We make small household appliances for retail chains in North America.
Their customers want floors vacuumed and mopped daily without handling dust or wet cloths, so we need a robot vacuum and mop with a dock that empties it, washes and dries its mop, and refills it.

1. Volume: 300,000 sets a year.
2. The dock, with the robot parked, stands against a wall on a floor space 400 mm wide and 550 mm deep, and is no taller than 580 mm.
3. The robot passes under furniture with 110 mm of clearance.
4. The robot weighs at most 4.5 kg, and the empty dock at most 10 kg.
5. It runs for 3 hours on one charge.
6. The suction at the fan is 8,000 Pa.
7. It sweeps and mops right up to skirting boards.
8. It crosses door sills of 20 mm, and leaves carpet with 8 mm pile dry.
9. The dock holds at least 3 L of clean and 3 L of dirty water.
10. It takes our 2.7 L dust bag, which is 197 x 112 x 125 mm when full. The bag's collar fits a 32 mm spigot near one upper corner.
11. It runs from a 120 V household socket. Rated input is 58 W, apart from the few seconds of emptying.
12. Plastic housings that carry mains parts or lithium cells are rated V-0. Spilt water must not reach mains parts.
13. Owners can replace what wears and clear what clogs with no more than a screwdriver.

We have our own moulding, press, machining, die-casting, sheet-metal, extrusion, painting and electronics assembly shops. Outside suppliers cover rubber, textiles, springs, gears, forgings, blow moulding, motors, batteries, pumps and sensors.

# The design

**What a home asks of the robot**

1. *Load cases.* At the 4.5 kg limit the robot weighs 44 N. A sill bevelled at 30 degrees takes 44 x sin 30 = 22 N, which is 0.39 N m on each 70 mm wheel. A 14.4 V, 5.2 Ah pack holds 75 Wh, so three hours allow 25 W on average.

2. *Navigation.* The deck is at 79 mm and a lidar turret brings the robot to 96.5 mm. Cameras would save the 17.5 mm, but they need light under beds, and 110 mm leaves room for the turret. The turret's guard slides 1.5 mm against a switch when low furniture catches it.

**Parking under the water**

3. *Tower over the robot.* The robot reverses into a bay under the tower, whose front is 238 mm from the wall. The same tower wholly behind the 342 mm long robot, with 25 mm of ramp ahead, needs 605 mm of the 550 allowed. Tanks beside the robot would get (400 - 344) / 2 = 28 mm each. So the tanks stand above the bag, and the dock is 521 mm high.

4. *Tanks.* Inside, each averages 154 x 150 mm. The clean one fills 195 mm deep to its vent, 4.5 L. The waste one fills 149 mm deep to its float, 3.4 L.

**Grip over sills**

5. *Sprung arms.* Fixed wheels lose the floor when the nose climbs. Each wheel sits on an arm that drops 30 degrees, about 30 mm at the axle. The spring gives 0.25 N/mm x 30 mm = 7.5 N. Through levers of 47 and 56 mm, and with about 2 N of the module's own weight, that is 8 N at the tyre with the arm up, and about 3 N at full drop, where the spring is shorter. The robot's weight still presses both arms home.

6. *Wheel drive.* Three spur stages give 58.7:1 and 0.3 m/s. At 0.9 per stage they pass on 73%, while a worm would waste about half of the power. Peak torque is 0.6 N m against the 0.39 needed. The last mesh then carries 0.6 / 0.0176 = 34 N, or 34 / (5.2 x 0.8 x 0.3) = 27 MPa at the tooth root. If the whole weight stands on one wheel, the ball bearing beside it takes 44 x 26.8 / 18.3 = 64 N, since the wheel overhangs it.

**Dirt from floor to bag**

7. *Roller.* A 40 mm finned roller runs in a frame hinged 55 mm ahead, which can rise 7 mm over carpet. A drag of 3 N at 20 mm needs 0.06 N m. At 1,300 rpm that is 8 W, from a 12 W motor.

8. *Side brush.* It reaches 12 mm past the robot's right side. Its drive gives 0.04 N m at 200 rpm, or 0.8 W from a 2 W motor.

9. *Emptying.* The bin's outlet is 10 mm across its narrow side and the dock's duct 10.5 mm high at its lowest, so what passes the outlet should pass the duct. At 15 kPa the bag cover is pressed on with up to 0.31 x 0.121 x 15,000 = 560 N. The chamber's rim bears this, and magnets need only hold the cover when the fan is off.

**A mop that scrubs itself**

10. *Two spinning pads.* A dragged cloth would need a scrubbing drive in the dock. Spinning pads rub themselves clean on the wash tray's ribs, which press 0.5 mm into the cloth. Whether the unheated 4 W blower then dries them between daily runs is to be tested.

11. *Pad drive.* An upright motor of 33 mm over a 15 mm gear train needs 48 mm, and only 38 mm remain under the deck with the pads up. A lying motor with a 40:1 worm fits. Each pad presses with 3 N. At a friction of 0.8 and a mean radius of 48 mm it needs 0.115 N m, and the drive gives 0.15.

12. *Lift.* Sliding only the spindle would need a spline that moves under torque. Instead the whole drive slides 12 mm on two steel pins. Its weight and springs ask at most 5.8 N x 6 mm = 0.035 N m of the crank, and the gear motor gives 0.07.

**Water, mains and charging in one tower**

13. *Water.* Gutters under the tank seats roof the board and most of the power supply. The clean-water hose drops near the dock's back, over 5 mm from the supply; straight beside its pump it would pass under 2 mm away. A level switch in the sump stops the water before the basin overflows. Hoses of 4.5 mm bore sit on barbs of 5.2 mm or more.

14. *Charging.* Kerbs centre the tyres, and 1 mm chocks hold the robot against two leaf contacts. These go live only when they sense the robot's 10 kilohm load.

15. *Leads.* Those to the wheel arms loop near the pivots. Lidar, obstacle sensor and speaker have 1.5 mm pitch plugs, so no 2 mm pitch motor plug fits their sockets.

**Making 300,000 sets**

- Housings, tanks, ducts: injection-moulded, mostly in ABS, with a V-0 grade for tower, rear cover, fan cover, chassis and bottom cover. The bin is PC, the dock's riser and the robot's water tank are PP, and the gear housings of pads, roller and side brush are PA6. Walls are mostly 2 to 3.5 mm, with draft for release.
- Gears: moulded acetal and PA6, mostly paired unlike so that they wear less.
- Worm: turned brass, because its thread slides at 4 m/s.
- Lift crank: die-cast zinc, to grip a 3 mm D shaft without creeping.
- Contacts, clamps, pivot plates: stamped strip.
- Tyres, side brush, roller sleeve: moulded TPE, the last two over their inserts.
- Seals: pressed silicone and EPDM, and die-cut foam.
- Springs: coiled to our drawings, in stainless steel for bumper and pads and in spring steel for the wheels.
- Bought: lidar, battery, fans, motors, pumps, valve, bearings, sensors, power supply, screws.

**Assembly and service**

1. Build the wheel, roller, brush and pad drives as closed modules.
2. Fit wheels, caster and side-brush drive to the chassis, then sensors, water tank, pad drives and fan.
3. Hang the bumper, then fit main board and lidar.
4. Put in roller frame and battery, and close the bottom cover and top shell.
5. Add roller, guard, side brush, pads, bin and lid.
6. Dock: fit duct cover, sump cover and blower to the base. Load the tower, mostly from behind, and screw it on.
7. Add hood, rear cover, bag, tanks and ramp.

The owner pulls off the roller's guard, the pads and the bag cover by hand. The side brush has one screw, and the duct's cover eight.

**Check against the brief**

1. Volume: to be tested. A single-cavity tower mould at 60 s a shot needs 5,000 hours a year.
2. Space: met. The dock is 487 mm deep and 521 mm high, and the width is at most 356 mm over the side brush. The cord's plug uses some of the spare depth, and the tanks need free height above them.
3. Furniture: met, 96.5 mm.
4. Mass: met by estimate for the dock, 8.0 kg. To be tested for the robot, estimated at 3.86 kg before pack, caster and wheel drives grow. First samples must be weighed.
5. Three hours: missed at full suction, where the 45 W fan alone empties the pack in 1.7 hours. At low suction, to be tested, but a miss is likely: roller, side brush and pads take 8 / 0.81 + 0.8 / 0.73 + 2 x 0.115 x 21 / 0.5 = 21 of the 25 W at the motors' shafts alone. The pack must grow to suit the measured draw, at about 0.4 kg per 75 Wh, and the chassis must make room for it, since today's pack fills its well. With today's cells the 4.5 kg limit allows at most 65 W on average, which full suction exceeds with its 45 + 21 W, even before motor losses, wheels and electronics. Does the buyer need the 3 hours at full suction?
6. Suction: met only by the fan's nominal rating of 8,000 Pa at 14.4 V, with nothing to spare for scatter between fans or a lower battery. The fan must be ordered with a higher rating.
7. Skirting: sweeping met on the right side only, so the robot must keep walls on that side, where its wall sensor sits. Mopping to be tested: on a straight run the pads end 34 mm inside the robot's sides, and a 4 mm strip between them stays unwiped. So the controller swings the tail to the wall, where a pad reaches √(70² + 96²) + 68 = 187 mm from the centre, past the 170 mm body, and overlaps the lanes by just over half, so that a pad of the next lane wipes the strip. How closely the swings must follow each other is to be tried.
8. Sills: missed for square 20 mm edges, which meet the bumper's lower edge at 18 mm. Square edges are estimated to pass up to about 13 mm. Bevelled ones, to be tested. Square 20 mm edges need a higher nose, a larger caster and stronger wheel drives (44 x 0.0316 / 2 = 0.70 N m each, against a peak of 0.6), still to be sized, which take room inside. The tyres must also hook over the edge, which is to be tried first: the axle lies 31.6 mm behind it and 15 mm above, so friction alone would have to reach 31.6 / 15 = 2.1; would bevelled sills satisfy the buyer? Carpet: the pads lift 10 mm, and how far the tyres sink is to be tested.
9. Water: met, 4.5 L and 3.4 L.
10. Bag: met. The chamber narrows to 198 x 113 mm at its back, which leaves the full bag about 0.5 mm a side. To its rim it is 129 mm deep against 125, and the spigot is 32 mm.
11. Power: charging 34 W, pumps 10 W, valve 2 W and blower 4 W make 50 W before the supply's losses. The 58 W input is to be tested: it takes a supply of at least 50 / 58 = 86% efficiency, or else the blower must wait until the pumps stop.
12. V-0: met. Spills: missed, since the gutters leave 9 mm of the supply bare and no full wall divides the mains parts from the hoses. V-0 walls must do so, with the emptying fan's lead in a closed duct where it crosses the hoses. Their course round inlet, supply and fan is still to be worked out, and with it a gutter that covers the whole supply.
13. Service: met for the robot and the dust duct, though the battery lies behind the bottom cover's ten screws. Missed for the waste-water hose, which can clog and is reached only behind the rear cover, beside mains parts. The new walls must keep these shut in while the owner clears it.

Two more weak spots remain. The centre of mass is estimated at only 3 to 8 mm ahead of the axle, so the controller limits starts to about 0.3 m/s2. The charging leaves bend only 0.26 mm at the nominal parking place, about 0.3 N, which moulding scatter can use up. They must stand further out, by a stroke still to be worked out from that scatter, and contact must then be proven over it.

The model that follows doesn't yet have the walls, the duct for the fan's lead, the longer gutter, the larger pack, the higher-rated fan, the further-reaching leaves or the changes for square sills. I hold back its release for the walls, the duct, the gutter, the larger pack, the fan, the leaves and the buyer's answers on sills and full suction.

design.py (build123d, millimetres) builds the pieces and their assembly, and ends with product, the parts list, where each made piece names the folder of its shop programs. Its other words: bodies: what moves as one, the first standing still; joins: how the copies of a body hold; joints: a tree, each at 0 in the pose drawn; stops: copies that meet at the end of a range; couples: gears, screws, belts and cables; followers: pushed along until they touch; springs: their two ends; cables: drawn only; order: each copy with the way it comes from, and how far; show: about six seconds of the product at work; bends: pressed aside as the other moves; limbs: a latch, tab or flap that bends as part of its piece; yearly: how many are made in a year; spec: the ratings, loads, sizes and flows of such a product; drives: what moves each axis; tools: tool points with their payload. Part 1 of 5:

FILE: design.py
"""Robot vacuum and mop with its washing and emptying dock.

The dock is drawn in the product's frame, its back on y = 0. The robot's pieces are drawn in the robot's frame: the origin on the
running plane under its centre, +y toward the tail, +x its left side (side = 1). ROBOT parks that frame on the ramp.
"""
from functools import cache
from math import acos, asin, atan2, copysign, cos, degrees, hypot, pi, radians, sin, sqrt, tan

from build123d import *


# ---- Moulding and fastening
DRAFT = 0.5
WALL, SKIN, RIB = 2.2, 3, 1.8  # SKIN: the robot's floor and outer walls
LAND = 2.6  # the straight part of a seat that grips
CRUSH = 0.09  # the interference of crush ribs, on the diameter
PILOT, CLEAR, BOSS = 2.3, 3.2, 6  # for thread-forming screws ST2.9
SMALL_PILOT, SMALL_CLEAR, SMALL_BOSS = 1.75, 2.5, 5  # for ST2.2
EAR = 1.5  # the fixing ear of a bought module
MAGNET_D, MAGNET_H, MAGNET_SEAT = 6, 3, 6.12  # glued
SIDES = (1, -1)

# ---- Robot: body
ROBOT_Y, ROBOT_Z, SLOPE = -290, 19.5, 2.5
TRAVEL, CLEAR_OF_RAMP = 155, 240  # from the contacts until the wheels reach the ramp's toe, and until they have left it
BODY_R, LIP_R, DECK_R, PLATE_R = 170, 172, 160.5, 162.4
DECK_Z, TOP_Z, UNDER_Z = 79, 96.5, 11
FLOOR_Z, RIB_Z, COVER_WALL = 22, 48, 2.6  # the chassis plate, the top of its ribs, and the bottom cover
FLOOR_TOP = FLOOR_Z + SKIN
RECESS_Z = DECK_Z - 2
CEILING_Z = RECESS_Z - WALL
SKIRT_Y = 35.5  # where the top shell's skirt begins
LID_R, LID_Y = 145, -55
LID_MAGNETS = [(s * 62, -42) for s in SIDES]
KEY_Y, KEY_X, KEY_SIZE = -122, 15, (62, 14)
SHELL_POSTS, SHELL_POST_Z = [(s * x, y) for x, y in ((130, -82), (140, 75), (83, 137)) for s in SIDES], 66
COVER_SCREWS, COVER_SEAT = [(s * x, y) for x, y in ((28, -50), (44, -118), (96, -74), (124, -74), (28, 24.5)) for s in SIDES], 15.5

# ---- Robot: bumper
BUMPER_Z, BUMPER_END, BUMPER_IN, BUMPER_TRAVEL = 18, 30, BODY_R - SKIN, 4
BUMPER_SWAY = 1.8  # of its nose to each side, so that a slanting knock trips only the nearer switch
BUMPER_LUGS, LUG_Z, STRIP_Z = [(s * x, y) for x, y in ((64.8, -143), (156, 2)) for s in SIDES], FLOOR_TOP + 0.4, 19.8
RECESS_Y, RECESS_BOTTOM, RECESS_TOP = -158, 32, 70
WINDOW_W, WINDOW_H, WINDOW_Z = 61, 28, 52.5
SEAM_ANGLE = 71
SIDE_WINDOW = (-35, -15, 36, 64)
FLAG_X = 54
BUMPER_SPRING = dict(wire=0.4, outer=6, active_coils=9, free_length=24, fitted_length=18, ends="closed")
BUMPER_SPRING_Y, BUMPER_SPRING_Z = 5, FLOOR_TOP + 3.1

# ---- Robot: lidar
LIDAR_Y, GUARD_R, GUARD_Z, GUARD_POST_R, HEAD_R, DISH_R = -60, 34.5, 89.5, 32.7, 27.5, 39.5
GUARD_LEGS = [(s * 31.5, 3) for s in SIDES]
GUARD_TRAVEL, GUARD_FINGER, PLUNGER_Z = 1.5, (-2, 2, -33.9, -31.9), 68  # the guard is a bumper: it slides back against the lidar's switch
LIDAR_EARS, LIDAR_EAR_Z = [(s * x, y) for x, y in ((40, -49), (28, -98)) for s in SIDES], 66.5  # on posts of the chassis

# ---- Gearing: 20 degree involutes as (module, teeth, shift)
PINION, FINE_WHEEL = (0.5, 12, 0.3), (0.5, 48, -0.3)
COARSE_PINION, AXLE_WHEEL = (0.8, 12, 0.3), (0.8, 44, -0.3)
IDLER_WHEEL, IDLER_PINION, ROLLER_WHEEL = (0.5, 60, -0.3), (0.8, 18, 0), (0.8, 30, 0)
WORM_WHEEL, WORM_PITCH_R = (0.8, 40, 0), 4.8
WORM_LEAD, WORM_TIP_D, WORM_ROOT_D, WORM_GROOVE, WORM_ANGLE = pi * 0.8, 11.2, 7.6, 0.75, 40
WORM_DRILL = (1.9, 11)
WORM_THREAD, WORM_HUB, WORM_STEP, WORM_NOSE, WORM_BORE = 7, (7, 14), (4, 9), (3.005, 12), (2, 10.3)  # half the thread's length; diameters with their reach; the nose is a k5 seat
BACKLASH = 0.1  # modules off each tooth
CASE_WALL, CASE_FLOOR, PIN_D, PIN_SEAT, PIN_BORE = 1.9, 1.8, 2, 2.08, 2.2
PIN_FLOOR = 0.5  # a gear's pin is shut in between two blind seats
PINION_Z, FIRST_Z, SECOND_Z, FINE_FACE, FIRST_H, SECOND_H = 2.2, 2.6, 6, 2.5, 6.6, 8.6
MOTOR_D, MOTOR_L, MOTOR_HOLES, MOTOR_TAPPED, MOTOR_BOSS = 24.4, 30.8, 17, 4, 6.4  # the 370 motor's face, two M3 holes

# ---- Robot: wheels
TRACK, WHEEL_R, WHEEL_W, RIM_R, TREADS = 235, 35, 20, 30, 20
ARM_X, ARM_DEPTH, ARM_DROP = 128.5, 15.2, 30
ARM_PIVOT, ARM_HORN, ARM_LINE = (-56, -15), (-50, 32), 176.7  # from the axle
ARM_LUGS = [(-32, 19.6), (-30, -16.8), (21.5, 7)]
ARM_PIN_X, ARM_PIN_L = 90.5, 60
ARM_STOP, ARM_STOP_Z, HORN_BLEND = (128.8, 131, -24.4, 38.5), 55.9, 6  # a rib in line with the horn, tied to the rear wall of the hood
WHEEL_SPRING = dict(wire=0.7, outer=6.4, active_coils=50, free_length=44.5, fitted_length=74.5, ends="hooks")  # 8 N at the tyre, with the module's weight
WHEEL_SPRING_X = 135
PIVOT_PLATE_X, PIVOT_PLATE_T, PIVOT_PLATE_HOLES = 110, 1, [(s * 5, -16) for s in SIDES]
HOOD_Z, MOTOR_HOOD_Z = 72, 53
CASTER_Y, CASTER_TRAIL, CASTER_R, CASTER_W, CASTER_STEM, CASTER_TOP = -132, 4, 10, 18, 7, 40

# ---- Robot: roller
ROLLER_Y, ROLLER_Z, ROLLER_R, ROLLER_ENDS = -12, 20, 20, (-84.3, 76.5)
ROLLER_PLUG, ROLLER_SHIFT = 5.5, 6  # the drive's square reaches so far into it; with the guard off it slides so far, and drops out
FINS, FIN_TWIST = 5, 100
FRAME_X, FRAME_BOTTOM, TUNNEL_R = 87, 8, 21.2
FRAME_PIVOT, FRAME_SAG, FRAME_FLOAT, FRAME_ARM = (-67, 16.5), 1.5, 7.6, (76, 83)
ROLLER_LINE, ROLLER_DEPTH = 130, 11.6
THROAT, THROAT_Z = (-32, 32, -16, 2), 46
THROAT_PRELOAD, THROAT_FLARE, THROAT_LIP = 2.8, 6, 0.8  # the seal still bears on the bin when the frame hangs on its stop
HOOK_X, HOOK_W = 45, 10

# ---- Robot: side brush
BRUSH, BRUSH_R, BRUSH_ARMS = (-104, -100), 80, (202, 293)
BRUSH_FOOT, BRUSH_SEAT, BRUSH_TOP = 8.6, 11, 19
BRUSH_LINE, BRUSH_DEPTH, BRUSH_LUGS = (-21, 82, 48), 13.2, [(-15.3, -8), (40.8, 14.5), (24, -19.3)]

# ---- Robot: mop
PAD_X, PAD_Y, PAD_D, PAD_T, PAD_HOLE = 70, 96, 136, 5, 37
HOOK_SHEET, HOOK_SEAT = (126, 92, 0.8), 0.6  # its hooks sink 0.2 into the pad's loop backing
PAD_LIFT, PAD_SINK = 10, 2  # above and below the floor; on it the carriers are off their cranks, and press with 3 N each
CARRIER_Z, CARRIER_TOP, WORM_Z, PAD_MOTOR_X, PAD_BEARINGS = 25.3, 53, 39.5, 18, (15.5, 45)
PAD_GUIDES, PAD_POSTS = [(s * 17, 15) for s in SIDES], [(-19, -11), (20.2, 2)]
PAD_SPRING = dict(wire=0.4, outer=6, active_coils=11, free_length=23, fitted_length=19, ends="closed")
PAD_HEX, PAD_PLUG_Z = 7, 24
PAD_KEEPER_Z = PAD_PLUG_Z - 2.42  # a steel screw's head meets the spindle's magnet
CRANK_Y, CRANK_Z, CRANK_X, LIFT_MOTOR_X = 128, 42, 62, 60
CRANK_THROW, CRANK_LOBE, CRANK_PIN, CRANK_L = (PAD_LIFT + PAD_SINK) / 2, 3.3, 5, 11
CLAMP_X, CLAMP_SPAN, CLAMP_W, CLAMP_T = 40, 20, 7, 1
DRIPS = [(s * 103, 118) for s in SIDES]
DRIP_GUTTER, DRIP_WALL, DRIP_HOLE = 8, 1.5, 4

# ---- Robot: air and water
BIN, BIN_SHELF_Y, BIN_SHELF_Z, BIN_TOP, BIN_WALL = (-48, 80, -22, 64), 19.5, 55, 74.5, 2.2
FILTER, FILTER_T = (-39, 39, 29.6, 68), 12
PORT, FLAP_Y = (-15, 15, 22, 38), 41
BIN_OUTLET = (-13.5, 13.5, 25, 35)  # narrower than the dock's duct is high: what could block that stays in the bin
SEAL_FACE_Y, DUCT_RIM = 65.9, 3.5  # the bin's frame and the filter, against the duct's gasket
FAN_Y, FAN_R, FAN_Z, FAN_EAR_Z = 108, 31, 43, 50
FAN_POSTS = [(31, 86), (-31, 86), (-22, 139)]
DUCT_Y, DUCT_MOUTH, DUCT_SCREW, DUCT_TAB_Z = 68, (-43, 43, FLOOR_TOP, 72), (0, 135), 28
FAN_GASKET = (42, 30, 3.5)  # in a gap of 2.55
CISTERN_TOP, CISTERN_SCREW, CISTERN_HOLES, OVERFLOW = 62, (-130, 68), [(-75, 52), (-62, 52)], (-86, 39)
SMALL_ELBOW, SMALL_ELBOW_Z = (3.5, 2.2, 10), 68.6  # barb, bore and reach
CONTACT_X, CONTACT_Y, CONTACT_Z, CONTACT_W, CONTACT_H, CONTACT_T, CONTACT_FOOT = 42, 158.5, 29, 18, 20, 0.8, (-4, 8)
REFILL_Z, FUNNEL_D = 53.2, 15

# ---- Robot: electrics
BATTERY = (-64, 68, -102.5, -63.5, 13.1, 51.7)
BOARD, BOARD_Z, BOARD_T = (-63, 63, -137, -44), 57, 1.6
BOARD_SCREWS = [(s * x, y) for x, y in ((52, -50), (46, -111)) for s in SIDES]
EDGE_SOCKETS = {  # plugs go in from the side: (side, y)
    "fan": (1, -60.5), "left mop": (1, -72.5), "pump": (1, -82), "left wheel": (1, -93.5), "battery": (1, -109.5), "left sensors": (1, -125),
    "tail": (-1, -60.4), "right mop": (-1, -72.5), "roller": (-1, -82.3), "right wheel": (-1, -94.1), "brush": (-1, -105.2), "right sensors": (-1, -125)}
TOP_SOCKETS = {"lidar": (-18, -108), "obstacle": (0, -132), "speaker": (44, -131)}  # JST ZH, which takes no motor's plug
LIDAR_POST_HOLE = 7
BATTERY_SOCKET = (90.5, -86, 19.5)  # under the chassis, beside the well
MODULE_Z = 29
CLIFFS = [(s * x, y) for x, y in ((37, -125), (155.3, -10)) for s in SIDES]
BUMP_SWITCHES = [(s * FLAG_X, -122) for s in SIDES]
CLIFF_BEZEL, SKID_PLATE = (32, 57, -147, -129), (59, 92, -117, -97)
DROP_SWITCH, DROP_SWITCH_Z = (103, -45.3), 59  # behind the motor's crown, which keeps it pressed over the first half of the wheel's drop
SWITCH_BODY, SWITCH_DEPTH = (4, 17, -3, 3), 4.2  # a microswitch, from its screw and under its ear
FRONT_EARS, FRONT_EAR_Z = [(s * 19, -138) for s in SIDES], 38
WALL_SENSOR, CARPET_SENSOR, SPEAKER, PUMP = (-155, -41, 44), (80.5, -115.5), (104, -79), (140, 51)
VALVE, RECEIVER = (0, 149, 45), (-13, 149, 63)

# ---- Dock: outside
HALF, HEIGHT, DEPTH, DOCK_WALL = 171, 521, 487, 3.5  # 170 at the front: the sides lean in by their draft
FRONT, BOW, CORNER, EDGE_R = 238, 12, 20, 1.2
GROOVE_Z, HOOD_Z0, BAY_Z, SHOULDER_Z, HUMP_Z = 276.5, 278.5, 134, 31, 455
SEAM, HUMP, BAY_BACK, BLOCK, FOOT = 162, 57, 100, 116, 216  # from the back
FLUTES, FLUTE_PITCH, FLUTE_R, FLUTE_DEPTH = 11, 27, 160, 0.66
LIGHT = (-134.5, 484, 2, 12)
BEACON, BEACON_STRIP = (-12, 12, 115.5, 124.5), (18, 52, 104.5, 111.5)
GUIDE_PAD = (95, 146, 44, 105)
RAMP_SEAM, RAMP_HALF, TRACK_X, TOE, TOE_X, NOTCH = 312, 169, (98, 137), 445, 91, (30, 32)
SHOULDER_END, BASE_WALL = 398, 3.2
KERB_X, KERB_W, KERB_H = 127.75, 3, 6  # the outer ribs close on the tyres, and centre the robot
SCOOP_LIP, SCOOP_END = 1.5, 427  # the slope that takes the caster up from the notch

# ---- Dock: inside
BASIN_R, BASIN_Z, SUMP = 71.5, 14.5, [(0, -128), (66, -73)]
SUMP_COVER_T, SUMP_BARB_Z, FLOOD_Z = 1.8, 43, 18  # at FLOOD_Z, under the basin's rim, the level switch stops the water
RISER, RISER_TOP, RISER_D, RISER_BEND = (-115, -42), 225, 32, 30
WAY_HALF, WAY_FLOOR, WAY_CEILING, WAY_RIM, WAY_SEAT = 18, 2, 12.5, 3.4, 4.2  # the emptying duct under the basin, and its cover
CHIMNEY_WALL, CHIMNEY_H = 1.6, 7.8
CHOCK, SCRUB = 1, 0.5  # the height of the chocks; how far the tray's ribs press into the cloth
RAMP_PEGS = [(s * 70, -321) for s in SIDES]
BASE_SCREWS = [(s * x, y) for x, y in ((72, -92), (150, -127)) for s in SIDES]
CHAMBER, CHAMBER_BACK, PLENUM, DIVIDER = (-155, 155, 144, 265), 87, 196, 48
SUCTION, SUCTION_D = (101.5, 204.5), 86
SUCTION_SCREWS, SUCTION_FLANGE = [(SUCTION[0] + a * 41, SUCTION[1] + b * 46) for a in SIDES for b in SIDES], 184
COVER_MAGNETS, COVER_MAGNET_D = [(s * 160.4, z) for z in (185, 225) for s in SIDES], 190
HOOD_SCREWS = [(s * x, -157) for x in (20, 146) for s in SIDES]
REAR_SCREWS = [(s * x, z, d) for x, z, d in ((156, 440, 45), (156, 296, 45), (72, 120, 88)) for s in SIDES]
BLOWER_Y, BLOWER_Z, BLOWER_SCREWS = -48, 34, [(26, -22), (-26, -74)]
NOZZLES, GROMMET_H, GROMMET_SEAT = [(0, 79.6), (46, 39), (-46, 39)], 3.9, 12  # the first refills the robot, and floats in a grommet
NOZZLE_HOSE = 4  # silicone 4 x 6, stretched over the nozzles' tails and the valve's outlets
LEAF_Z, LEAF_W, LEAF_T, LEAF_ARM, LEAF_ANGLE = 78, 8, 0.3, 23, 50
LEAF_FOOT, LEAF_TIP, LEAF_BEND = (-5, 4), 4.5, 1
BEACON_SCREWS = [(s * 58, 112) for s in SIDES]
MOUNT = HUMP - DOCK_WALL - 9  # the tops of the bosses behind the tanks
DOCK_BOARD, DOCK_BOARD_AT = (-45, 45, -50, 50), (103, 362)
DOCK_BOARD_HOLES = [(a * 40, b * 45) for a in SIDES for b in SIDES]
DOCK_SOCKETS = {"supply": (37, 30), "water pump": (37, 16), "vacuum pump": (37, 4), "valve": (37, -8), "clean float": (37, -20), "blower": (37, -32),
                "contacts": (22, -44), "beacon": (8, -44), "bag": (-5, -44), "lamp": (-16, -44), "basin": (-27, -44), "waste float": (-10, 44)}
DOCK_ZH_SOCKETS = ("bag", "lamp")  # JST ZH, so that their plugs fit no 20 V socket
SUPPLY, WATER_PUMP, AIR_PUMP, CHANGEOVER = (-100, 365), (-8, 385), (32, 385), (-2, 310)
FLOAT_SENSORS = [(-49, 310), (117, 445)]  # beside the clean float when it is up and the waste float when it is down: a missing tank reads as not ready
BAG_SWITCH, INLET = (-70, 225), (-40, 160)
BAG_SWITCH_SEAT = CHAMBER_BACK - 7.8
GUTTER, ELBOW, ELBOW_Z, ELBOW_WAYS = (57, 159, 420, 415), (5.2, 3.6, 12), 432.2, (150, 160, 0, 31)  # a roof's ends and their heights; barb, bore and reach
TANK_X, TANK_Y, TANK_Z, TANK_H, TANK_HALF, TANK_WALL = 83, -138, 284.5, 210.5, (81, 79), 2.8
TANK_BAND, TANK_PORTS, TANK_LEDGE = 202.5, [(s * 11, 91.5) for s in SIDES], 174
TANK_LID_Z, TANK_LID_H, TANK_HINGE_Y, TANK_OPEN, HANDLE_Z = 212.5, 17, 107, 100, 218.8
STANDPIPES, STANDPIPE_BARB = (198.5, 193), (5.2, 7)  # their tops; the second ends in a barb
FINGER_WELL, FINGER_WELL_Z = (-28, 28, -72.4, -47), 204.7
FLOAT, FLOAT_H, FLOAT_TRAVEL, FLOAT_LOW, INTAKE = (45, 57), 14, 10, 152, (-11, 55)

LEAN = tan(radians(DRAFT))
ROBOT = Pos(0, ROBOT_Y, ROBOT_Z) * Rot(SLOPE, 0, 0)
SIDE, FACE = Plane.YZ, Plane.XZ  # sketched as (y, z) at a level x; as (x, z) at a level -y


# ======================================================================== sketches and features
def polar(r, angle, origin=(0, 0)):
    return origin[0] + r * cos(radians(angle)), origin[1] + r * sin(radians(angle))


def filled(edges):
    face = Face(Wire(edges))
    return Sketch([face if face.normal_at().Z > 0 else -face])


def outline(points):
    """A polygon of (x, y) or (x, y, corner radius)."""
    corners, edges = [], []
    for before, here, after in zip([points[-1], *points], points, [*points[1:], points[0]]):
        p, r = Vector(*here[:2]), here[2] if len(here) > 2 else 0
        a, b = (Vector(*before[:2]) - p).normalized(), (Vector(*after[:2]) - p).normalized()
        half = acos(a.dot(b)) / 2
        corners.append((p + a * (r / tan(half)), p + (a + b).normalized() * (r / sin(half) - r), p + b * (r / tan(half))) if r else (p,))
    for corner, following in zip(corners, [*corners[1:], corners[0]]):
        if len(corner) > 1:
            edges.append(Edge.make_three_point_arc(*corner))
        if (following[0] - corner[-1]).length > 1e-6:
            edges.append(Edge.make_line(corner[-1], following[0]))
    return filled(edges)


def corners_of(x0, x1, y0, y1, r=0):
    return [(x0, y0, r), (x1, y0, r), (x1, y1, r), (x0, y1, r)]


def rect(x0, x1, y0, y1, r=0):
    return outline(corners_of(x0, x1, y0, y1, r))


def grown(box, by):
    return box[0] - by, box[1] + by, box[2] - by, box[3] + by


def discs(d, points=((0, 0),)):
    return Sketch([Face(Wire.make_circle(d / 2, Plane((p[0], p[1], 0)))) for p in points])


def tiles(w, h, points, r=0):
    return Sketch([rect(x - w / 2, x + w / 2, y - h / 2, y + h / 2, r).face() for x, y, *_ in points])


def ring(outer, inner, points=((0, 0),)):
    return discs(outer, points) - discs(inner, points)


def belt(circles, grow=0):
    """The outline of a belt round circles (x, y, r), which are listed anticlockwise."""
    circles, edges = [(x, y, r + grow) for x, y, r in circles], []
    normals = [degrees(atan2(b[1] - a[1], b[0] - a[0]) - acos((a[2] - b[2]) / hypot(b[0] - a[0], b[1] - a[1]))) for a, b in zip(circles, [*circles[1:], circles[0]])]
    for k, (circle, following) in enumerate(zip(circles, [*circles[1:], circles[0]])):
        start, sweep = normals[k - 1], (normals[k] - normals[k - 1]) % 360
        edges.append(Edge.make_three_point_arc(*(polar(circle[2], start + sweep * f, circle) for f in (0, 0.5, 1))))
        edges.append(Edge.make_line(polar(circle[2], normals[k], circle), polar(following[2], normals[k], following)))
    return filled(edges)


def ribbed(d, points=((0, 0),)):
    """A seat that grips that diameter by eight crush ribs, which take up the scatter of moulding."""
    return discs(d + 0.3, points) - discs(1.6, [polar((d - CRUSH) / 2 + 0.8, a, p) for p in points for a in evenly(8, 22.5)])


def slot(a, b, width):
    return belt([(*a, width / 2), (*b, width / 2)])


def polygon(sides, across_flats):
    return outline([polar(across_flats / 2 / cos(pi / sides), (k + 0.5) * 360 / sides) for k in range(sides)])


def both(points):
    """A half outline on +x, completed by its mirror image."""
    return [*points, *((-p[0], *p[1:]) for p in reversed(points))]


def handed(points, side):
    return [(side * p[0], *p[1:]) for p in points]


def paired(sketch):
    return Sketch([*sketch.faces(), *(f if f.normal_at().Z > 0 else -f for f in sketch.mirror(Plane.YZ).faces())])


def spun(sketch, angles):
    return Sketch([f.rotate(Axis.Z, a) for a in angles for f in sketch.faces()])


def evenly(count, start=0):
    return [start + k * 360 / count for k in range(count)]


def prism(sketch, start, end, draft=DRAFT, on=Plane.XY):
    """The sketch drawn from one level of its plane to another; its walls lean in by the draft on the way."""
    plane, way, solids = on.offset(start), on.z_dir * (1 if end > start else -1), []
    for face in sketch.faces():
        solid = Solid.extrude(plane.from_local_coords(face), way * abs(end - start))
        walls = [f for f in solid.faces() if abs(f.normal_at().dot(way)) < 0.01]
        solids.append(solid.draft(walls, Plane(plane.origin, z_dir=way), draft) if draft else solid)
    return Part(solids)


def turned(points):
    """A profile of (r, z) or (r, z, corner radius), revolved about z."""
    return Solid.revolve(Plane.XZ.from_local_coords(outline(points).face()), 360, Axis.Z)


def blend(lower, z0, upper, z1, on=Plane.XY):
    return Solid.make_loft([on.offset(z).from_local_coords(s.face().outer_wire()) for s, z in ((lower, z0), (upper, z1))], ruled=True)


def pad(sketch, start, end, draft=DRAFT, on=Plane.XY):
    add(prism(sketch, start, end, draft, on))


def pocket(sketch, mouth, floor, draft=DRAFT, on=Plane.XY):
    add(prism(sketch, mouth, floor, draft, on), mode=Mode.SUBTRACT)


def holes(d, points, start, end, on=Plane.XY):
    pocket(discs(d, points), start, end, 0, on)


def gripping(sketch, floor, mouth, lead_in=1.5):
    """A seat that is straight next to its floor and opens toward its mouth."""
    level = floor + copysign(LAND, mouth - floor)
    pocket(sketch, level, floor, 0)
    pocket(sketch, level, mouth, -lead_in)


def journal(d, root, tip):
    """A bearing's seat on a shaft: straight next to the shoulder, then tapered."""
    level = root + copysign(LAND, tip - root)
    pad(discs(d), root, level, 0)
    pad(discs(d), level, tip, 1)


def cut(*solids):
    add(solids, mode=Mode.SUBTRACT)


def bosses(points, root, top, small=False, on=Plane.XY):
    """Bosses for thread-forming screws, with their pilot holes."""
    depth = (6.3 if small else 8.5) * (1 if top > root else -1)
    pad(discs((SMALL_BOSS if small else BOSS) + abs(top - root) / 60, points), root, top, on=on)
    pocket(discs((SMALL_PILOT if small else PILOT) + 0.05, points), top, top - depth, on=on)


def pitch_r(gear):
    return gear[0] * gear[1] / 2


def tip_r(gear):
    return pitch_r(gear) + gear[0] * (1 + gear[2])


def teeth(gear, thinner=0):
    """An involute gear with a tooth on +x; thinner: degrees taken off each tooth."""
    m, z, shift = gear
    pressure = radians(20)
    base, tip, root = pitch_r(gear) * cos(pressure), tip_r(gear), pitch_r(gear) - m * (1.25 - shift)

    def half(r):
        roll = acos(min(1, base / r))
        return degrees((pi / 2 + 2 * shift * tan(pressure) - BACKLASH) / z + tan(pressure) - pressure - tan(roll) + roll) - thinner / 2

    start = base if base - root > 0.3 * m else root
    flank, edges = (start, (start + tip) / 2, tip), []
    for a in evenly(z):
        if start > root:
            edges.append(Edge.make_line(polar(root, a - half(start)), polar(start, a - half(start))))
        edges.append(Edge.make_three_point_arc(*(polar(r, a - half(r)) for r in flank)))
        edges.append(Edge.make_line(polar(tip, a - half(tip)), polar(tip, a + half(tip))))
        edges.append(Edge.make_three_point_arc(*(polar(r, a + half(r)) for r in flank[::-1])))
        if start > root:
            edges.append(Edge.make_line(polar(start, a + half(start)), polar(root, a + half(start))))
        edges.append(Edge.make_line(polar(root, a + half(start)), polar(root, a + 360 / z - half(start))))
    return filled(edges)


def train(stages, directions):
    """(x, y, turn) of each shaft from the output to the motor; stages are (wheel, the pinion that drives it), each pair in mesh."""
    shafts = [(0, 0, 0)]
    for (wheel, pinion), way in zip(stages, directions):
        turn = way + 180 + 180 / pinion[1] - (shafts[-1][2] - way) * wheel[1] / pinion[1]
        shafts.append((*polar(pitch_r(wheel) + pitch_r(pinion), way, shafts[-1]), turn % 360))
    return shafts


WHEEL_STAGES = [(AXLE_WHEEL, COARSE_PINION), (FINE_WHEEL, PINION), (FINE_WHEEL, PINION)]  # 58.7 : 1
ROLLER_STAGES = [(ROLLER_WHEEL, IDLER_PINION), (IDLER_WHEEL, PINION)]  # 8.3 : 1
BRUSH_STAGES = [(FINE_WHEEL, PINION)] * 3  # 64 : 1
WHEEL_TRAINS = {1: train(WHEEL_STAGES, [ARM_LINE] * 3), -1: train(WHEEL_STAGES, [180 - ARM_LINE] * 3)}
ROLLER_TRAIN = train(ROLLER_STAGES, [ROLLER_LINE] * 2)
BRUSH_TRAIN = train(BRUSH_STAGES, BRUSH_LINE)
ROLLER_LUGS = [polar(18.8, ROLLER_LINE + a, ROLLER_TRAIN[1]) for a in (90, -90)]
WORM_Y = -pitch_r(WORM_WHEEL) - WORM_PITCH_R


# ======================================================================== robot: body
def wheel_room(grow=0):
    return outline([(106.5 - grow, 38 + grow, 2 + grow), (106.5 - grow, -39 - grow), (127 - grow, -39 - grow), (127 - grow, -68 - grow, 1 + grow), (146.5 + grow, -68 - grow, 1 + grow),
                    (146.5 + grow, -44 - grow / 2), (148.2 + grow, -40 - grow / 2), (148.2 + grow, 38 + grow, 2 + grow)])


def wheel_motor_room(grow=0):
    return rect(*grown((93.5, 135, -67, -30.8), grow), 1 + grow)


def roller_opening():
    return outline([(90, -41, 2), (90, ROLLER_Y - 8), (94, ROLLER_Y - 8, 1), (94, ROLLER_Y + 8, 1), (90, ROLLER_Y + 8), (90, 18, 2), (-51, 18, 2), (-51, 28.5, 2), (-104, 28.5, 2), (-104, -28.4, 1), (-90, -28.4), (-90, -41, 2)])


def brush_points(points):
    """Points of the side brush's gearbox, which hangs motor up, in the robot's plan."""
    return [(BRUSH[0] + p[0], BRUSH[1] - p[1]) for p in points]


def pad_points(points):
    return [(s * (PAD_X + x), PAD_Y + y) for s in SIDES for x, y in points]


def cliff_windows():
    return tiles(6.5, 14, [(x, y - 13) for x, y in CLIFFS], 3)


CLAMP_SCREWS = [(s * CLAMP_X, CRANK_Y + k * CLAMP_SPAN / 2) for s in SIDES for k in SIDES]
CONTACT_SCREWS = [(s * CONTACT_X, CONTACT_Y - CONTACT_FOOT[1]) for s in SIDES]
DROP_SWITCHES = [(s * DROP_SWITCH[0], DROP_SWITCH[1]) for s in SIDES]
ARM_PIVOT_Y, ARM_PIVOT_Z = ARM_PIVOT[0], WHEEL_R + ARM_PIVOT[1]
WHEEL_SPRING_Y = ARM_HORN[0] + 1.5
WHEEL_SPRING_END = WHEEL_SPRING_Y + WHEEL_SPRING["fitted_length"]
PIVOT_PLATE_Z = ARM_PIVOT_Z - 2.1
PIVOT_SCREWS = [(s * PIVOT_PLATE_X + x, ARM_PIVOT_Y + y) for s in SIDES for x, y in PIVOT_PLATE_HOLES]
CHASSIS_GATE = (0, -50)
WELL_Z = 57  # where the top shell takes over the walls of the bin's well


def spring_post_windows():
    """Through these the barbs of the wheel springs' posts are moulded."""
    return prism(paired(rect(WHEEL_SPRING_X - 2.2, WHEEL_SPRING_X + 2.2, WHEEL_SPRING_END + 2.8, WHEEL_SPRING_END + 7)), HOOD_Z + WALL, 63.5)


@cache
def make_chassis():
    well = (BATTERY[0] - 0.6, BATTERY[1] + 5, BATTERY[2] - 0.6, BATTERY[3] + 0.6)
    with BuildPart() as part:
        pad(discs(2 * PLATE_R) + (discs(2 * BUMPER_IN - 0.6) & rect(-200, 200, SKIRT_Y, 200)), FLOOR_Z, FLOOR_TOP, 0)
        pad((ring(2 * DECK_R, 2 * DECK_R - 5) & paired(outline([(0, 0), polar(250, -60), polar(250, -29)]))) - tiles(26, 26, [polar(DECK_R, 224)]), FLOOR_TOP, CEILING_Z - 0.3)
        # the rear wall, open at the contacts and the exhaust; a bulkhead ahead of the roller; ribs round battery and fan
        flanks = outline([(0, 0), polar(250, 14), polar(250, 42)]) + outline([(0, 0), polar(250, 110), polar(250, 166)])
        pad(ring(2 * BUMPER_IN - 1.6, 2 * (BUMPER_IN - SKIN) - 2) & flanks, FLOOR_TOP, CEILING_Z - 0.3)
        ribs = [tiles(184, SKIN, [(0, -49.5)]), tiles(184, RIB, [(0, -65)]), tiles(RIB, 12, [(s * x, -56) for x in (14, 28, 40, 52) for s in SIDES]),
                tiles(2 * BOARD_SCREWS[2][0], RIB, [(0, BOARD_SCREWS[2][1])]), paired(rect(PAD_X + 27, 135, 92, 92 + RIB))]
        pad(ribs[0] + ribs[1:], FLOOR_TOP, RIB_Z)
        pad(paired(rect(30.5 - RIB, 30.5, FAN_POSTS[0][1], 144)), FLOOR_TOP, FAN_Z - 1)
        # webs tie posts to the walls beside them
        pad(tiles(5, 6, [(x, y + 4) for x, y in BOARD_SCREWS[2:]]), FLOOR_TOP, BATTERY[5] + SKIN)
        for posts, wall in ((SHELL_POSTS[:2], DECK_R), ([*SHELL_POSTS[2:4], SHELL_POSTS[5]], BUMPER_IN - 0.8)):
            pad(Sketch([slot((x, y), (1.1 * x, 1.1 * y), 10.5).face() for x, y in posts]) & discs(2 * wall - 1.5), FLOOR_TOP, SHELL_POST_Z - 0.5)
        # housings of wheels, battery and caster, open from below
        pad(paired(wheel_room(2)), FLOOR_TOP, HOOD_Z + WALL)
        pad(paired(wheel_motor_room(2)), FLOOR_TOP, MOTOR_HOOD_Z + WALL)
        pad(rect(*grown(well, SKIN), 3.8), FLOOR_TOP, BATTERY[5] + 0.2 + SKIN)
        pad(discs(47.4, [(0, CASTER_Y)]), FLOOR_TOP, FLOOR_TOP + WALL)
        pad(discs(CASTER_STEM + 4.5, [(0, CASTER_Y)]), FLOOR_TOP + WALL, CASTER_TOP - 0.3)
        pocket(paired(wheel_room()), FLOOR_Z, HOOD_Z)
        pocket(paired(wheel_motor_room()), FLOOR_Z, MOTOR_HOOD_Z)
        pocket(rect(*well, 0.8), FLOOR_Z, BATTERY[5] + 0.2)
        pocket(discs(43, [(0, CASTER_Y)]), FLOOR_Z, 25)
        pocket(discs(CASTER_STEM + 0.2, [(0, CASTER_Y)]), 25, CASTER_TOP, 0.6)
        # the arms' stops, barbed posts for their springs, and windows through which these are hooked on
        pad(paired(rect(*ARM_STOP)), HOOD_Z, ARM_STOP_Z)
        pad(paired(rect(WHEEL_SPRING_X - 1.5, WHEEL_SPRING_X + 1.5, WHEEL_SPRING_END - 0.05, WHEEL_SPRING_END + 4.2)), HOOD_Z, 62)
        pocket(paired(rect(WHEEL_SPRING_X - 4, WHEEL_SPRING_X + 4, ARM_HORN[0] - 5, WHEEL_SPRING_END - 0.3, 1)), HOOD_Z, HOOD_Z + WALL, 0)
        cut(spring_post_windows())
        # saddles for the pivots of wheel arms and roller frame
        pad(paired(rect(ARM_PIN_X - 1.8, 93.5, ARM_PIVOT_Y - 4.5, ARM_PIVOT_Y + 4.5) + rect(146.5, ARM_PIN_X + ARM_PIN_L + 1.4, ARM_PIVOT_Y - 4.5, ARM_PIVOT_Y + 4.5)), FLOOR_Z, ARM_PIVOT_Z - 1.5)
        pocket(paired(rect(ARM_PIN_X - 0.2, ARM_PIN_X + ARM_PIN_L + 0.2, ARM_PIVOT_Y - 2.1, ARM_PIVOT_Y + 2.1)), ARM_PIVOT_Z - 1.5, FLOOR_Z + 0.05, 0)
        pad(paired(rect(FRAME_ARM[1] + 0.3, FRAME_X + 1.8, FRAME_PIVOT[0] - 4.3, FRAME_PIVOT[0] + 4.3)), FLOOR_Z, COVER_SEAT)
        pocket(paired(rect(FRAME_ARM[1], FRAME_X + 0.2, FRAME_PIVOT[0] - 2.1, FRAME_PIVOT[0] + 2.1)), COVER_SEAT, FRAME_PIVOT[1] + 2.1, 0)
        pad(discs(SMALL_BOSS, PIVOT_SCREWS), FLOOR_Z, PIVOT_PLATE_Z)
        pocket(discs(SMALL_PILOT + 0.1, PIVOT_SCREWS), FLOOR_TOP, PIVOT_PLATE_Z)
        # seats of the bumper springs, guides of bin and tank, cradles of the lift motors, backs of the charging plates
        x, end = BUMPER_LUGS[2][0], BUMPER_SPRING_Y + BUMPER_SPRING["fitted_length"]
        pad(paired(rect(x - 6.5, x + 4.7, 11, end + 1.8) - rect(x - 3.2, x + 3.2, 10, end)), FLOOR_TOP, 32)
        pad(rect(BIN[0] - 1.8, BIN[0] + 0.1, 30, 60) + rect(BIN[1] - 0.1, BIN[1] + 1.8, 22, 60), FLOOR_TOP, WELL_Z - 1)
        pad(rect(-152, -137, 62.3, 64), FLOOR_TOP, 44)
        pad(tiles(14, 1.5, [(x, BIN_SHELF_Y - 0.6) for x in (-33, 65)]), FLOOR_TOP, 29)  # they hold the bin against the duct's gasket
        pad(paired(rect(LIFT_MOTOR_X - 25.8, LIFT_MOTOR_X + 1.6, CRANK_Y - 7.8, CRANK_Y + 7.8)), FLOOR_TOP, CRANK_Z - 2.5)
        pocket(paired(rect(LIFT_MOTOR_X - 24.1, LIFT_MOTOR_X + 0.1, CRANK_Y - 6.05, CRANK_Y + 6.05)), CRANK_Z, CRANK_Z - 5, 0)
        pocket(paired(rect(LIFT_MOTOR_X - 24, LIFT_MOTOR_X, CRANK_Y - 6, CRANK_Y + 6)), FLOOR_Z, CRANK_Z - 7)
        # each crank stops against one rib at both dead centres, and another keeps it on its shaft
        pad(paired(rect(CRANK_X - 0.7, CRANK_X + 2.3, CRANK_Y + CRANK_LOBE - 0.05, CRANK_Y + 12)), FLOOR_TOP, CRANK_Z + CRANK_THROW + 1)
        pad(paired(rect(CRANK_X + CRANK_L + 0.3, CRANK_X + CRANK_L + 2.3, CRANK_Y - 8, CRANK_Y + 3)), FLOOR_TOP, CRANK_Z + CRANK_THROW + 1)
        pad(tiles(CONTACT_W - 2, 1.8, [(x, CONTACT_Y - CONTACT_T - 0.9 - 3) for x, _ in CONTACT_SCREWS]), FLOOR_TOP, CONTACT_Z)
        # hollow posts for the top shell, the main board, the tank, the fan and the lidar
        pad(discs(10.6, SHELL_POSTS), FLOOR_TOP, SHELL_POST_Z)
        pocket(discs(7.2, SHELL_POSTS), FLOOR_Z, SHELL_POST_Z - WALL)
        holes(CLEAR, SHELL_POSTS, SHELL_POST_Z, SHELL_POST_Z - WALL)
        for points, top in ((BOARD_SCREWS, BOARD_Z), ([CISTERN_SCREW], CISTERN_TOP), (FAN_POSTS, FAN_EAR_Z), (LIDAR_EARS[:2], LIDAR_EAR_Z)):
            bosses(points, FLOOR_TOP, top)
            pocket(discs(3.4, points), FLOOR_Z, top - 10.5)
        bosses(LIDAR_EARS[2:], BATTERY[5] + 0.2 + SKIN, LIDAR_EAR_Z)
        pad(tiles(20, 1.3, [(0, BOARD_SCREWS[2][1])]), RIB_Z, BOARD_Z)  # under the keys
        # bosses for modules
        bosses([*CLIFFS, *BUMP_SWITCHES, *CONTACT_SCREWS, CARPET_SENSOR, SPEAKER, PUMP], FLOOR_TOP, MODULE_Z, small=True)
        for points, top in ((FRONT_EARS, FRONT_EAR_Z), (CLAMP_SCREWS, CRANK_Z + 5), *(([p[:2]], p[2]) for p in (WALL_SENSOR, VALVE, RECEIVER))):
            bosses(points, FLOOR_TOP + 0.1 * (points is FRONT_EARS), top, small=True)
        bosses(DROP_SWITCHES, MOTOR_HOOD_Z + WALL, DROP_SWITCH_Z, small=True)
        pocket(paired(rect(*grown(SWITCH_BODY, 0.15)).moved(Pos(*DROP_SWITCH))), MOTOR_HOOD_Z + WALL, DROP_SWITCH_Z - SWITCH_DEPTH - 0.1, 0)
        bosses([DUCT_SCREW], FLOOR_TOP, DUCT_TAB_Z + 1, small=True)
        pad(discs(SMALL_BOSS, [BATTERY_SOCKET]), FLOOR_TOP, FLOOR_TOP + 2)
        bosses([BATTERY_SOCKET], FLOOR_Z, BATTERY_SOCKET[2], small=True)
        bosses(COVER_SCREWS, FLOOR_Z, COVER_SEAT)
        pad(discs(5, [CHASSIS_GATE]), FLOOR_Z, COVER_SEAT)
        # seats of the guide pins and drip nozzles of the pads
        pad(discs(8, pad_points(PAD_GUIDES)), FLOOR_Z, 19.5)
        pocket(ribbed(4, pad_points(PAD_GUIDES)), FLOOR_TOP, 20.5, 0)
        pad(discs(3.6, DRIPS), FLOOR_TOP, 33)
        pocket(discs(1.8, DRIPS), FLOOR_Z, 33)
        # openings
        pocket(roller_opening() + rect(PORT[0] - 2, PORT[1] + 2, PORT[2] - 1, FLAP_Y + 8, 2) + cliff_windows(), FLOOR_Z, FLOOR_TOP, 0)
        pocket(Sketch([slot((x, y + 0.35), (x, y + BUMPER_TRAVEL - 0.35), 5.74).face() for x, y in BUMPER_LUGS[2:]]), FLOOR_Z, FLOOR_TOP, 0)
        pocket(tiles(5 + 2 * BUMPER_SWAY, 5.04 + BUMPER_TRAVEL, [(x, y + BUMPER_TRAVEL / 2) for x, y in BUMPER_LUGS[:2]], 2.5), FLOOR_Z, FLOOR_TOP, 0)
        pocket(discs(25.8, pad_points([(0, 0)])) + discs(11.3, [BRUSH]) + discs(7, [OVERFLOW]) + discs(SMALL_CLEAR, brush_points(BRUSH_LUGS)), FLOOR_Z, FLOOR_TOP, 0)
        pocket(discs(13, [(CARPET_SENSOR[0], CARPET_SENSOR[1] - 12)]) + discs(2.5, [polar(7, a, (SPEAKER[0], SPEAKER[1] - 18)) for a in evenly(8)]), FLOOR_Z, FLOOR_TOP, 0)
        pocket(paired(discs(4.5, [(DROP_SWITCH[0] + 10, DROP_SWITCH[1])]) + rect(94.5, 109.5, -64, -58, 1)), MOTOR_HOOD_Z, MOTOR_HOOD_Z + WALL, 0)  # the slot passes the wheel's plug
        pocket(rect(75.5, 87, -112, -104, 1), FLOOR_Z, FLOOR_TOP, 0)  # passes the plug of the battery's socket
    return part.part


def cover_dish(inset=0):
    return turned([(0, UNDER_Z + inset), (148, UNDER_Z + inset, 20), (163 - inset, 15.6 + inset * 0.7), (163 - inset, 17.6 + inset), (0, 17.6 + inset)])


@cache
def make_bottom_cover():
    inner = UNDER_Z + COVER_WALL
    with BuildPart() as part:
        add(cover_dish())
        cut(cover_dish(COVER_WALL))
        ribs = discs(44.4 + 2 * RIB, [(0, CASTER_Y)]) + rect(-72, 72, -58, -58 + RIB) + paired(rect(52, 52 + RIB, -148, BATTERY[2] - 1))
        add(prism(ribs, FLOOR_Z - 0.2, UNDER_Z, -DRAFT) & cover_dish(1).fuse(prism(discs(2 * DECK_R), COVER_SEAT + 3, FLOOR_Z, 0)))
        pocket(discs(44.4, [(0, CASTER_Y)]), FLOOR_Z, inner, 1)
        pocket(rect(*grown(BATTERY[:4], 0.2), 1.4), inner, BATTERY[4] - 0.1, 0)
        pad(rect(*SKID_PLATE, 5), UNDER_Z + 1, UNDER_Z - 0.8, 30)
        pocket(paired(rect(*CLIFF_BEZEL, 2)), UNDER_Z - 0.1, UNDER_Z + 1, 30)
        pad(discs(9.6, COVER_SCREWS), COVER_SEAT, inner - 0.2, 0)
        pad(rect(*grown(PORT, 3.3), 4) + rect(PORT[0] - 3.3, PORT[1] + 3.3, 30, FLAP_Y + 1.6, 4), inner, FLOOR_Z - 0.1)
        pad(rect(*grown(PORT, 5.5), 6) + discs(5, [CHASSIS_GATE]), UNDER_Z, 9.5)
        # posts that close the saddles, rests of the roller frame, ribs round the battery
        pad(paired(rect(ARM_PIN_X, 93.5, ARM_PIVOT_Y - 2, ARM_PIVOT_Y + 2)), inner, ARM_PIVOT_Z - 2.1)
        pad(paired(rect(147, ARM_PIN_X + ARM_PIN_L, ARM_PIVOT_Y - 2, ARM_PIVOT_Y + 2)), 15.5, ARM_PIVOT_Z - 2.1)
        pad(paired(rect(FRAME_ARM[1] + 0.5, FRAME_X, FRAME_PIVOT[0] - 2, FRAME_PIVOT[0] + 2)), inner, FRAME_PIVOT[1] - 2.1)
        pad(paired(rect(*FRAME_ARM, -45, -43)), inner, FRAME_PIVOT[1] - 2 - (-43 - FRAME_PIVOT[0]) * tan(radians(FRAME_SAG)))
        pad(rect(*grown(BATTERY[:4], 2.3), 3.4) - rect(*grown(BATTERY[:4], 0.3), 1.5) - rect(60, 80, -80, -71), inner, 19)
        wheels = paired(outline([(106.3, 60), (106.3, -37, 2), (127.3, -37), (127.3, -62, 1), (146.4, -62, 1), (146.4, -44), (148.2, -40), (148.2, 60)]))
        behind = rect(-200, 200, 46, 200) + paired(rect(106.3, 200, 36, 200)) + discs(PAD_D + 4, pad_points([(0, 0)])[:1]) + discs(PAD_D + 4, pad_points([(0, 0)])[1:])
        pocket(wheels + behind + rect(-103.5, 90, -41, 16.2, 3) + rect(85, 94, ROLLER_Y - 8, ROLLER_Y + 8, 1) + discs(7.2, SHELL_POSTS[:2]), 0, 30, 0)
        pocket(discs(44, [(0, CASTER_Y)]) + discs(42, [BRUSH]) + cliff_windows() + discs(14, [(CARPET_SENSOR[0], CARPET_SENSOR[1] - 12)]), 0, 30, 0)
        pocket(rect(*PORT, 2), 9, inner, 0)
        pocket(rect(PORT[0] - 1.6, PORT[1] + 1.6, PORT[2] - 1.4, FLAP_Y, 2), FLOOR_Z, UNDER_Z + 2)
        pocket(discs(6.4, COVER_SCREWS), UNDER_Z, COVER_SEAT - 1.8)
        holes(CLEAR, COVER_SCREWS, UNDER_Z, COVER_SEAT)
    return part.part


def lid_outline(grow=0):
    with BuildSketch() as sketch:
        add(discs(2 * (LID_R + grow)) & rect(-200, 200, LID_Y - grow, 200))
        fillet(sketch.vertices().group_by(Axis.Y)[0], 22 + grow)
    return sketch.sketch

def key_outline(grow=0):
    reach = (KEY_SIZE[0] - KEY_SIZE[1]) / 2
    return slot((-reach, KEY_Y), (reach, KEY_Y), KEY_SIZE[1] + 2 * grow)


def tail_openings():
    """Windows for the charging plates, the refill valve and the dock receiver, and the exhaust grille, as (x, z)."""
    return (tiles(CONTACT_W + 4, 22, [(s * CONTACT_X, CONTACT_Z + 10) for s in SIDES], 2) + discs(FUNNEL_D + 1, [(0, REFILL_Z)]) + rect(-9, 9, 64, 70, 2)
            + tiles(46, 2.2, [(95, 34 + 5 * k) for k in range(7)], 1))


GUARD_SCREWS, GUARD_FOOT_Z = [(x, LIDAR_Y + y) for x, y in GUARD_LEGS], CEILING_Z - 0.2


def turret_dish():
    """The deck falls in a cone round the lidar."""
    return turned([(0, RECESS_Z), (GUARD_R + 2, RECESS_Z), (DISH_R, DECK_Z), (0, DECK_Z)]).moved(Pos(0, LIDAR_Y))


@cache
def make_top_shell():
    under, opening = DECK_Z - SKIN, (BIN[0] - 0.5, BIN[1] + 0.5, BIN[2] - 0.5, SEAL_FACE_Y + 0.4)
    with BuildPart() as part:
        add(turned([(0, DECK_Z), (BODY_R - 0.55, DECK_Z, 5), (BODY_R, FLOOR_Z), (BUMPER_IN, FLOOR_Z), (BUMPER_IN - 0.55, under, 2), (0, under)]))
        cut(prism(rect(-200, 200, -200, SKIRT_Y), 0, TOP_Z, 0) - turned([(0, 0), (DECK_R, 0), (DECK_R, DECK_Z, 1.2), (0, DECK_Z)]))
        pad(ring(2 * DECK_R, 2 * DECK_R - 4) & rect(-200, 200, -200, SKIRT_Y), under, CEILING_Z - 0.2, 0)
        pad(lid_outline(2.4) + discs(2 * DISH_R + 2, [(0, LIDAR_Y)]), under, CEILING_Z, 0)
        pocket(lid_outline(0.4), DECK_Z, RECESS_Z, 0)
        cut(turret_dish())
        bosses(SHELL_POSTS, under, SHELL_POST_Z)
        # seats of the pad springs, over the ends of the guide pins
        seat = CARRIER_TOP + PAD_SPRING["fitted_length"]
        pad(discs(8, pad_points(PAD_GUIDES)), CEILING_Z, seat)
        holes(4.15, pad_points(PAD_GUIDES), seat, CEILING_Z + 1)
        pad(discs(13, LID_MAGNETS), CEILING_Z, 69.5)
        holes(9.6, LID_MAGNETS, RECESS_Z, 73.9)
        holes(MAGNET_SEAT, LID_MAGNETS, 73.9, 73.9 - MAGNET_H)
        # ribs under the front of the deck, and the well that shuts the bin off from the electrics
        ribs = tiles(RIB, 120, [(s * x, -104) for x in (50, 74, 98) for s in SIDES]) + tiles(400, RIB, [(0, -138)]) + paired(rect(16, 200, -102 - RIB / 2, -102 + RIB / 2))
        pad(ribs & discs(2 * DECK_R - 8), under, 70.5)
        pad((rect(*grown(opening, RIB), 5 + RIB) - rect(*opening, 5)) & rect(-200, 200, -200, 60), CEILING_Z, WELL_Z)
        pocket(rect(*opening, 5) + discs(2 * HEAD_R + 1.4, [(0, LIDAR_Y)]), CEILING_Z, RECESS_Z, 0)
        # slots for the guard's legs and finger
        pocket(Sketch([slot((x, y + 0.08), (x, y + GUARD_TRAVEL - 0.08), 4.2).face() for x, y in GUARD_SCREWS]), CEILING_Z, RECESS_Z, 0)
        pocket(rect(*grown(GUARD_FINGER, 0.3)[:3], GUARD_FINGER[3] + GUARD_TRAVEL + 0.3).moved(Pos(0, LIDAR_Y)), CEILING_Z, RECESS_Z, 0)
        pocket(key_outline(), under, DECK_Z, 0)
        pocket(tail_openings(), -200, -120, 0, FACE)
    return part.part


@cache
def make_top_lid():
    with BuildPart() as part:
        pad(lid_outline() - discs(2 * GUARD_R + 6, [(0, LIDAR_Y)]) - discs(30, [(0, LID_R + 9)]), RECESS_Z, DECK_Z, 2)
        cut(turret_dish())
        pad(discs(9.2, LID_MAGNETS), RECESS_Z, RECESS_Z - MAGNET_H)
        holes(MAGNET_SEAT, LID_MAGNETS, RECESS_Z - MAGNET_H, RECESS_Z)
    return part.part


@cache
def make_keypad():
    keys, under = [(s * KEY_X, KEY_Y) for s in SIDES], DECK_Z - SKIN
    with BuildPart() as part:
        pad(key_outline(2), under - 1.2, under, 0)
        pad(key_outline(0.2), under, DECK_Z + 0.3, 0)
        pocket(key_outline(-1.5), under - 1.2, DECK_Z - 1.2)
        pad(discs(4.5, keys), DECK_Z - 1.2, BOARD_Z + BOARD_T + 5.35, 1)
        pocket(rect(-0.4, 0.4, KEY_Y - 6, KEY_Y + 6), DECK_Z + 0.3, DECK_Z, 0)
    return part.part


@cache
def make_lidar_guard():
    posts = [(0, s * GUARD_POST_R) for s in SIDES]
    with BuildPart() as part:
        add(turned([(0, TOP_Z), (GUARD_R - 0.1, TOP_Z, 2), (GUARD_R, GUARD_Z), (GUARD_R - 2.6, GUARD_Z), (GUARD_R - 2.7, TOP_Z - 2, 1), (0, TOP_Z - 2)]))
        pad(tiles(6, 3, posts, 1) + tiles(4.4, 8, GUARD_LEGS, 2), TOP_Z - 2, RECESS_Z)
        flare = rect(-5, 5, GUARD_Z - 2.2, GUARD_Z) - discs(4.4, [(s * 5, GUARD_Z - 2.2) for s in SIDES])  # the posts blend into the cap
        add(prism(flare, -GUARD_R, GUARD_R, 0, FACE) & prism(ring(2 * GUARD_R - 0.8, 2 * GUARD_R - 5.4), GUARD_Z, RECESS_Z, 0))
        # the legs go through the deck, where washers keep them, and a finger reaches the switch
        pad(discs(4, GUARD_LEGS), RECESS_Z, GUARD_FOOT_Z, 0)
        pad(rect(*GUARD_FINGER), RECESS_Z, PLUNGER_Z - 2.5)
        pocket(discs(SMALL_PILOT + 0.1, GUARD_LEGS), GUARD_FOOT_Z, GUARD_Z)
    return part.part


# ======================================================================== robot: bumper
def sensor_recess(grow=0):
    """The funnel round the sensor window."""
    def trapezoid(bottom, top, z0, z1, r):
        return outline([(bottom + grow, z0 - grow, r + grow), (top + grow, z1 + grow, r + grow), (-top - grow, z1 + grow, r + grow), (-bottom - grow, z0 - grow, r + grow)])
    return blend(trapezoid(65.5, 51, RECESS_BOTTOM - 1, RECESS_TOP + 0.5, 9), BODY_R + 2, trapezoid(59, 46, RECESS_BOTTOM + 4, RECESS_TOP - 1.5, 7), -RECESS_Y - grow, FACE)


def window_outline(grow=0):
    return tiles(WINDOW_W + 2 * grow, WINDOW_H + 2 * grow, [(0, WINDOW_Z)], 4 + grow)


def bumper_inside():
    return turned([(0, BUMPER_Z - 1), (BUMPER_IN, BUMPER_Z - 1), (BUMPER_IN - 0.6, DECK_Z - SKIN, 1.6), (0, DECK_Z - SKIN)])


def bumper_ribs():
    inner, outer = BUMPER_IN - 5, BUMPER_IN + 0.6
    return paired(outline([polar(r, a) for r, a in ((inner, -66.1), (outer, -66.1), (outer, -65.1), (inner, -65.1))]) + rect(inner, outer, 0.6, 3.4))


def bumper_opening():
    """Inside its top flange, and behind its ends."""
    return [prism(discs(2 * (DECK_R + BUMPER_TRAVEL + 0.2)), DECK_Z, 0), prism(rect(-200, 200, BUMPER_END - 0.6, 200), DECK_Z, 0)]


@cache
def make_bumper():
    top = DECK_Z - 0.4
    with BuildPart() as part:
        add(turned([(DECK_R, BUMPER_Z), (BODY_R - 0.8, BUMPER_Z), (LIP_R, 22, 4), (LIP_R - 0.1, 27.6, 2), (BODY_R, 29.6), (BODY_R - 0.5, top, 4.8), (DECK_R, top)]))
        # the lip dips under the sensor
        dip = turned([(LIP_R + 1.4, 23), (LIP_R + 1.4, 31), (BODY_R + 0.02, 31), (BODY_R + 0.06, 26.4)])
        cut(dip & prism(outline(both([(56, 22), (74, 31.5)])), 140, 180, 0, FACE))
        cut(bumper_inside())
        pad(bumper_ribs(), DECK_Z - 2.3, LUG_Z)
        cut(*bumper_opening())
        add(sensor_recess(2) & prism(discs(2 * BODY_R - 2), 0, DECK_Z, 0))
        cut(sensor_recess())
        fillet(part.faces().filter_by(GeomType.CONE).sort_by(SortBy.AREA)[-1].inner_wires()[0].edges(), 1.5)
        pad(window_outline(1.6) - window_outline(0.1), -RECESS_Y, -RECESS_Y + 2.4, on=FACE)
        pocket(window_outline(-2), -RECESS_Y, -RECESS_Y - 2, 0, FACE)
        pocket(rect(*SIDE_WINDOW, 3), -180, -160, 0, SIDE)
        cut(*(turned([(BODY_R - 0.35, 30), (BODY_R + 1, 30), (BODY_R + 1, DECK_Z), (BODY_R - 0.8, DECK_Z)]) & prism(spun(rect(-0.35, 0.35, -180, -160), [s * SEAM_ANGLE]), 0, TOP_Z, 0) for s in SIDES))
        # lugs for the strip, with the flags of the switches and the seats of the springs
        (x, y), _, (x2, y2), _ = BUMPER_LUGS
        pad(paired(slot((x, y), polar(BUMPER_IN - 1.6, -65.6), 1.4) + discs(6, [(x, y)]) + rect(FLAG_X - 0.8, x, y - 0.9, y + 0.9) + rect(FLAG_X - 0.8, FLAG_X + 0.8, y, y + 7)), LUG_Z, 32)
        pad(paired(rect(x2 - 3, x2 + 3, y2 - 3, BUMPER_SPRING_Y, 1) + rect(x2, BUMPER_IN - 1.6, y2 - 0.7, y2 + 0.7)), LUG_Z, 32)
        pocket(discs(SMALL_PILOT + 0.12, BUMPER_LUGS), 32, LUG_Z, 0.6)
    return part.part


@cache
def make_bumper_strip():
    (x, y), _, (x2, y2), _ = BUMPER_LUGS
    tabs = paired(slot((x, y), polar(BUMPER_IN - 5.1, -65.6), 9) + slot((x2, y2), (BUMPER_IN - 5.1, y2), 9))
    saddles = paired(rect(140, ARM_PIN_X + ARM_PIN_L + 2.2, ARM_PIVOT_Y - 9, ARM_PIVOT_Y + 12, 1))
    with BuildPart() as part:
        pad((ring(2 * BUMPER_IN - 0.6, 2 * PLATE_R - 1) & rect(-200, 200, -200, BUMPER_END - 10)) + tabs - saddles, STRIP_Z, FLOOR_Z - 0.2, 0)
        pad(discs(5, BUMPER_LUGS), FLOOR_Z - 0.2, LUG_Z, 0.6)
        holes(SMALL_CLEAR, BUMPER_LUGS, STRIP_Z, LUG_Z)
    return part.part


@cache
def make_sensor_window():
    with BuildPart() as part:
        pad(window_outline(), -RECESS_Y, -RECESS_Y + 2, 3, FACE)
    return part.part


@cache
def make_side_window():
    """Lies on +x; it is turned to the middle of the bumper's side opening."""
    with BuildPart() as part:
        pad(rect(-13, 13, SIDE_WINDOW[2] - 3, SIDE_WINDOW[3] + 3, 3), BUMPER_IN - 2.4, BODY_R, 0, SIDE)
        add(bumper_inside(), mode=Mode.INTERSECT)
    return part.part


@cache
def coil(outer, wire, length):
    with BuildPart() as part:
        pad(ring(outer, outer - 2 * wire), 0, length, 0)
    return part.part


def make_bumper_spring():
    return coil(BUMPER_SPRING["outer"], BUMPER_SPRING["wire"], BUMPER_SPRING["fitted_length"])


def make_wheel_spring():
    return coil(WHEEL_SPRING["outer"], WHEEL_SPRING["wire"], WHEEL_SPRING["fitted_length"])


def make_pad_spring():
    return coil(PAD_SPRING["outer"], PAD_SPRING["wire"], PAD_SPRING["fitted_length"])


# ======================================================================== robot: gearboxes; z = 0 is the motor's face, the output shaft is the origin
def motor_screws(shafts):
    line = degrees(atan2(shafts[-1][1] - shafts[-2][1], shafts[-1][0] - shafts[-2][0]))
    return [polar(MOTOR_HOLES / 2, line + a, shafts[-1]) for a in (90, -90)]


def gear_case(rooms, lugs, depth, shafts, lug_hole=SMALL_PILOT + 0.1):
    """The tub of a gearbox, with the motor's holes and a boss under each gear."""
    pad(belt(rooms, CASE_WALL), 0, depth, 0.8)
    pad(discs(SMALL_BOSS + 0.4, lugs), 0, depth, 0.8)
    pocket(belt(rooms), depth, CASE_FLOOR, 0.8)
    for shaft, level in zip(shafts[-2:0:-1], (FIRST_Z, SECOND_Z)):
        pad(discs(4.6, [shaft]), CASE_FLOOR, level - 0.15, 1)
    holes(PIN_SEAT, shafts[1:-1], PIN_FLOOR, depth)
    pocket(discs(lug_hole, lugs), depth, 0, 0.6)
    holes(MOTOR_BOSS + 0.1, shafts[-1:], 0, CASE_FLOOR)
    holes(CLEAR, motor_screws(shafts), 0, CASE_FLOOR)
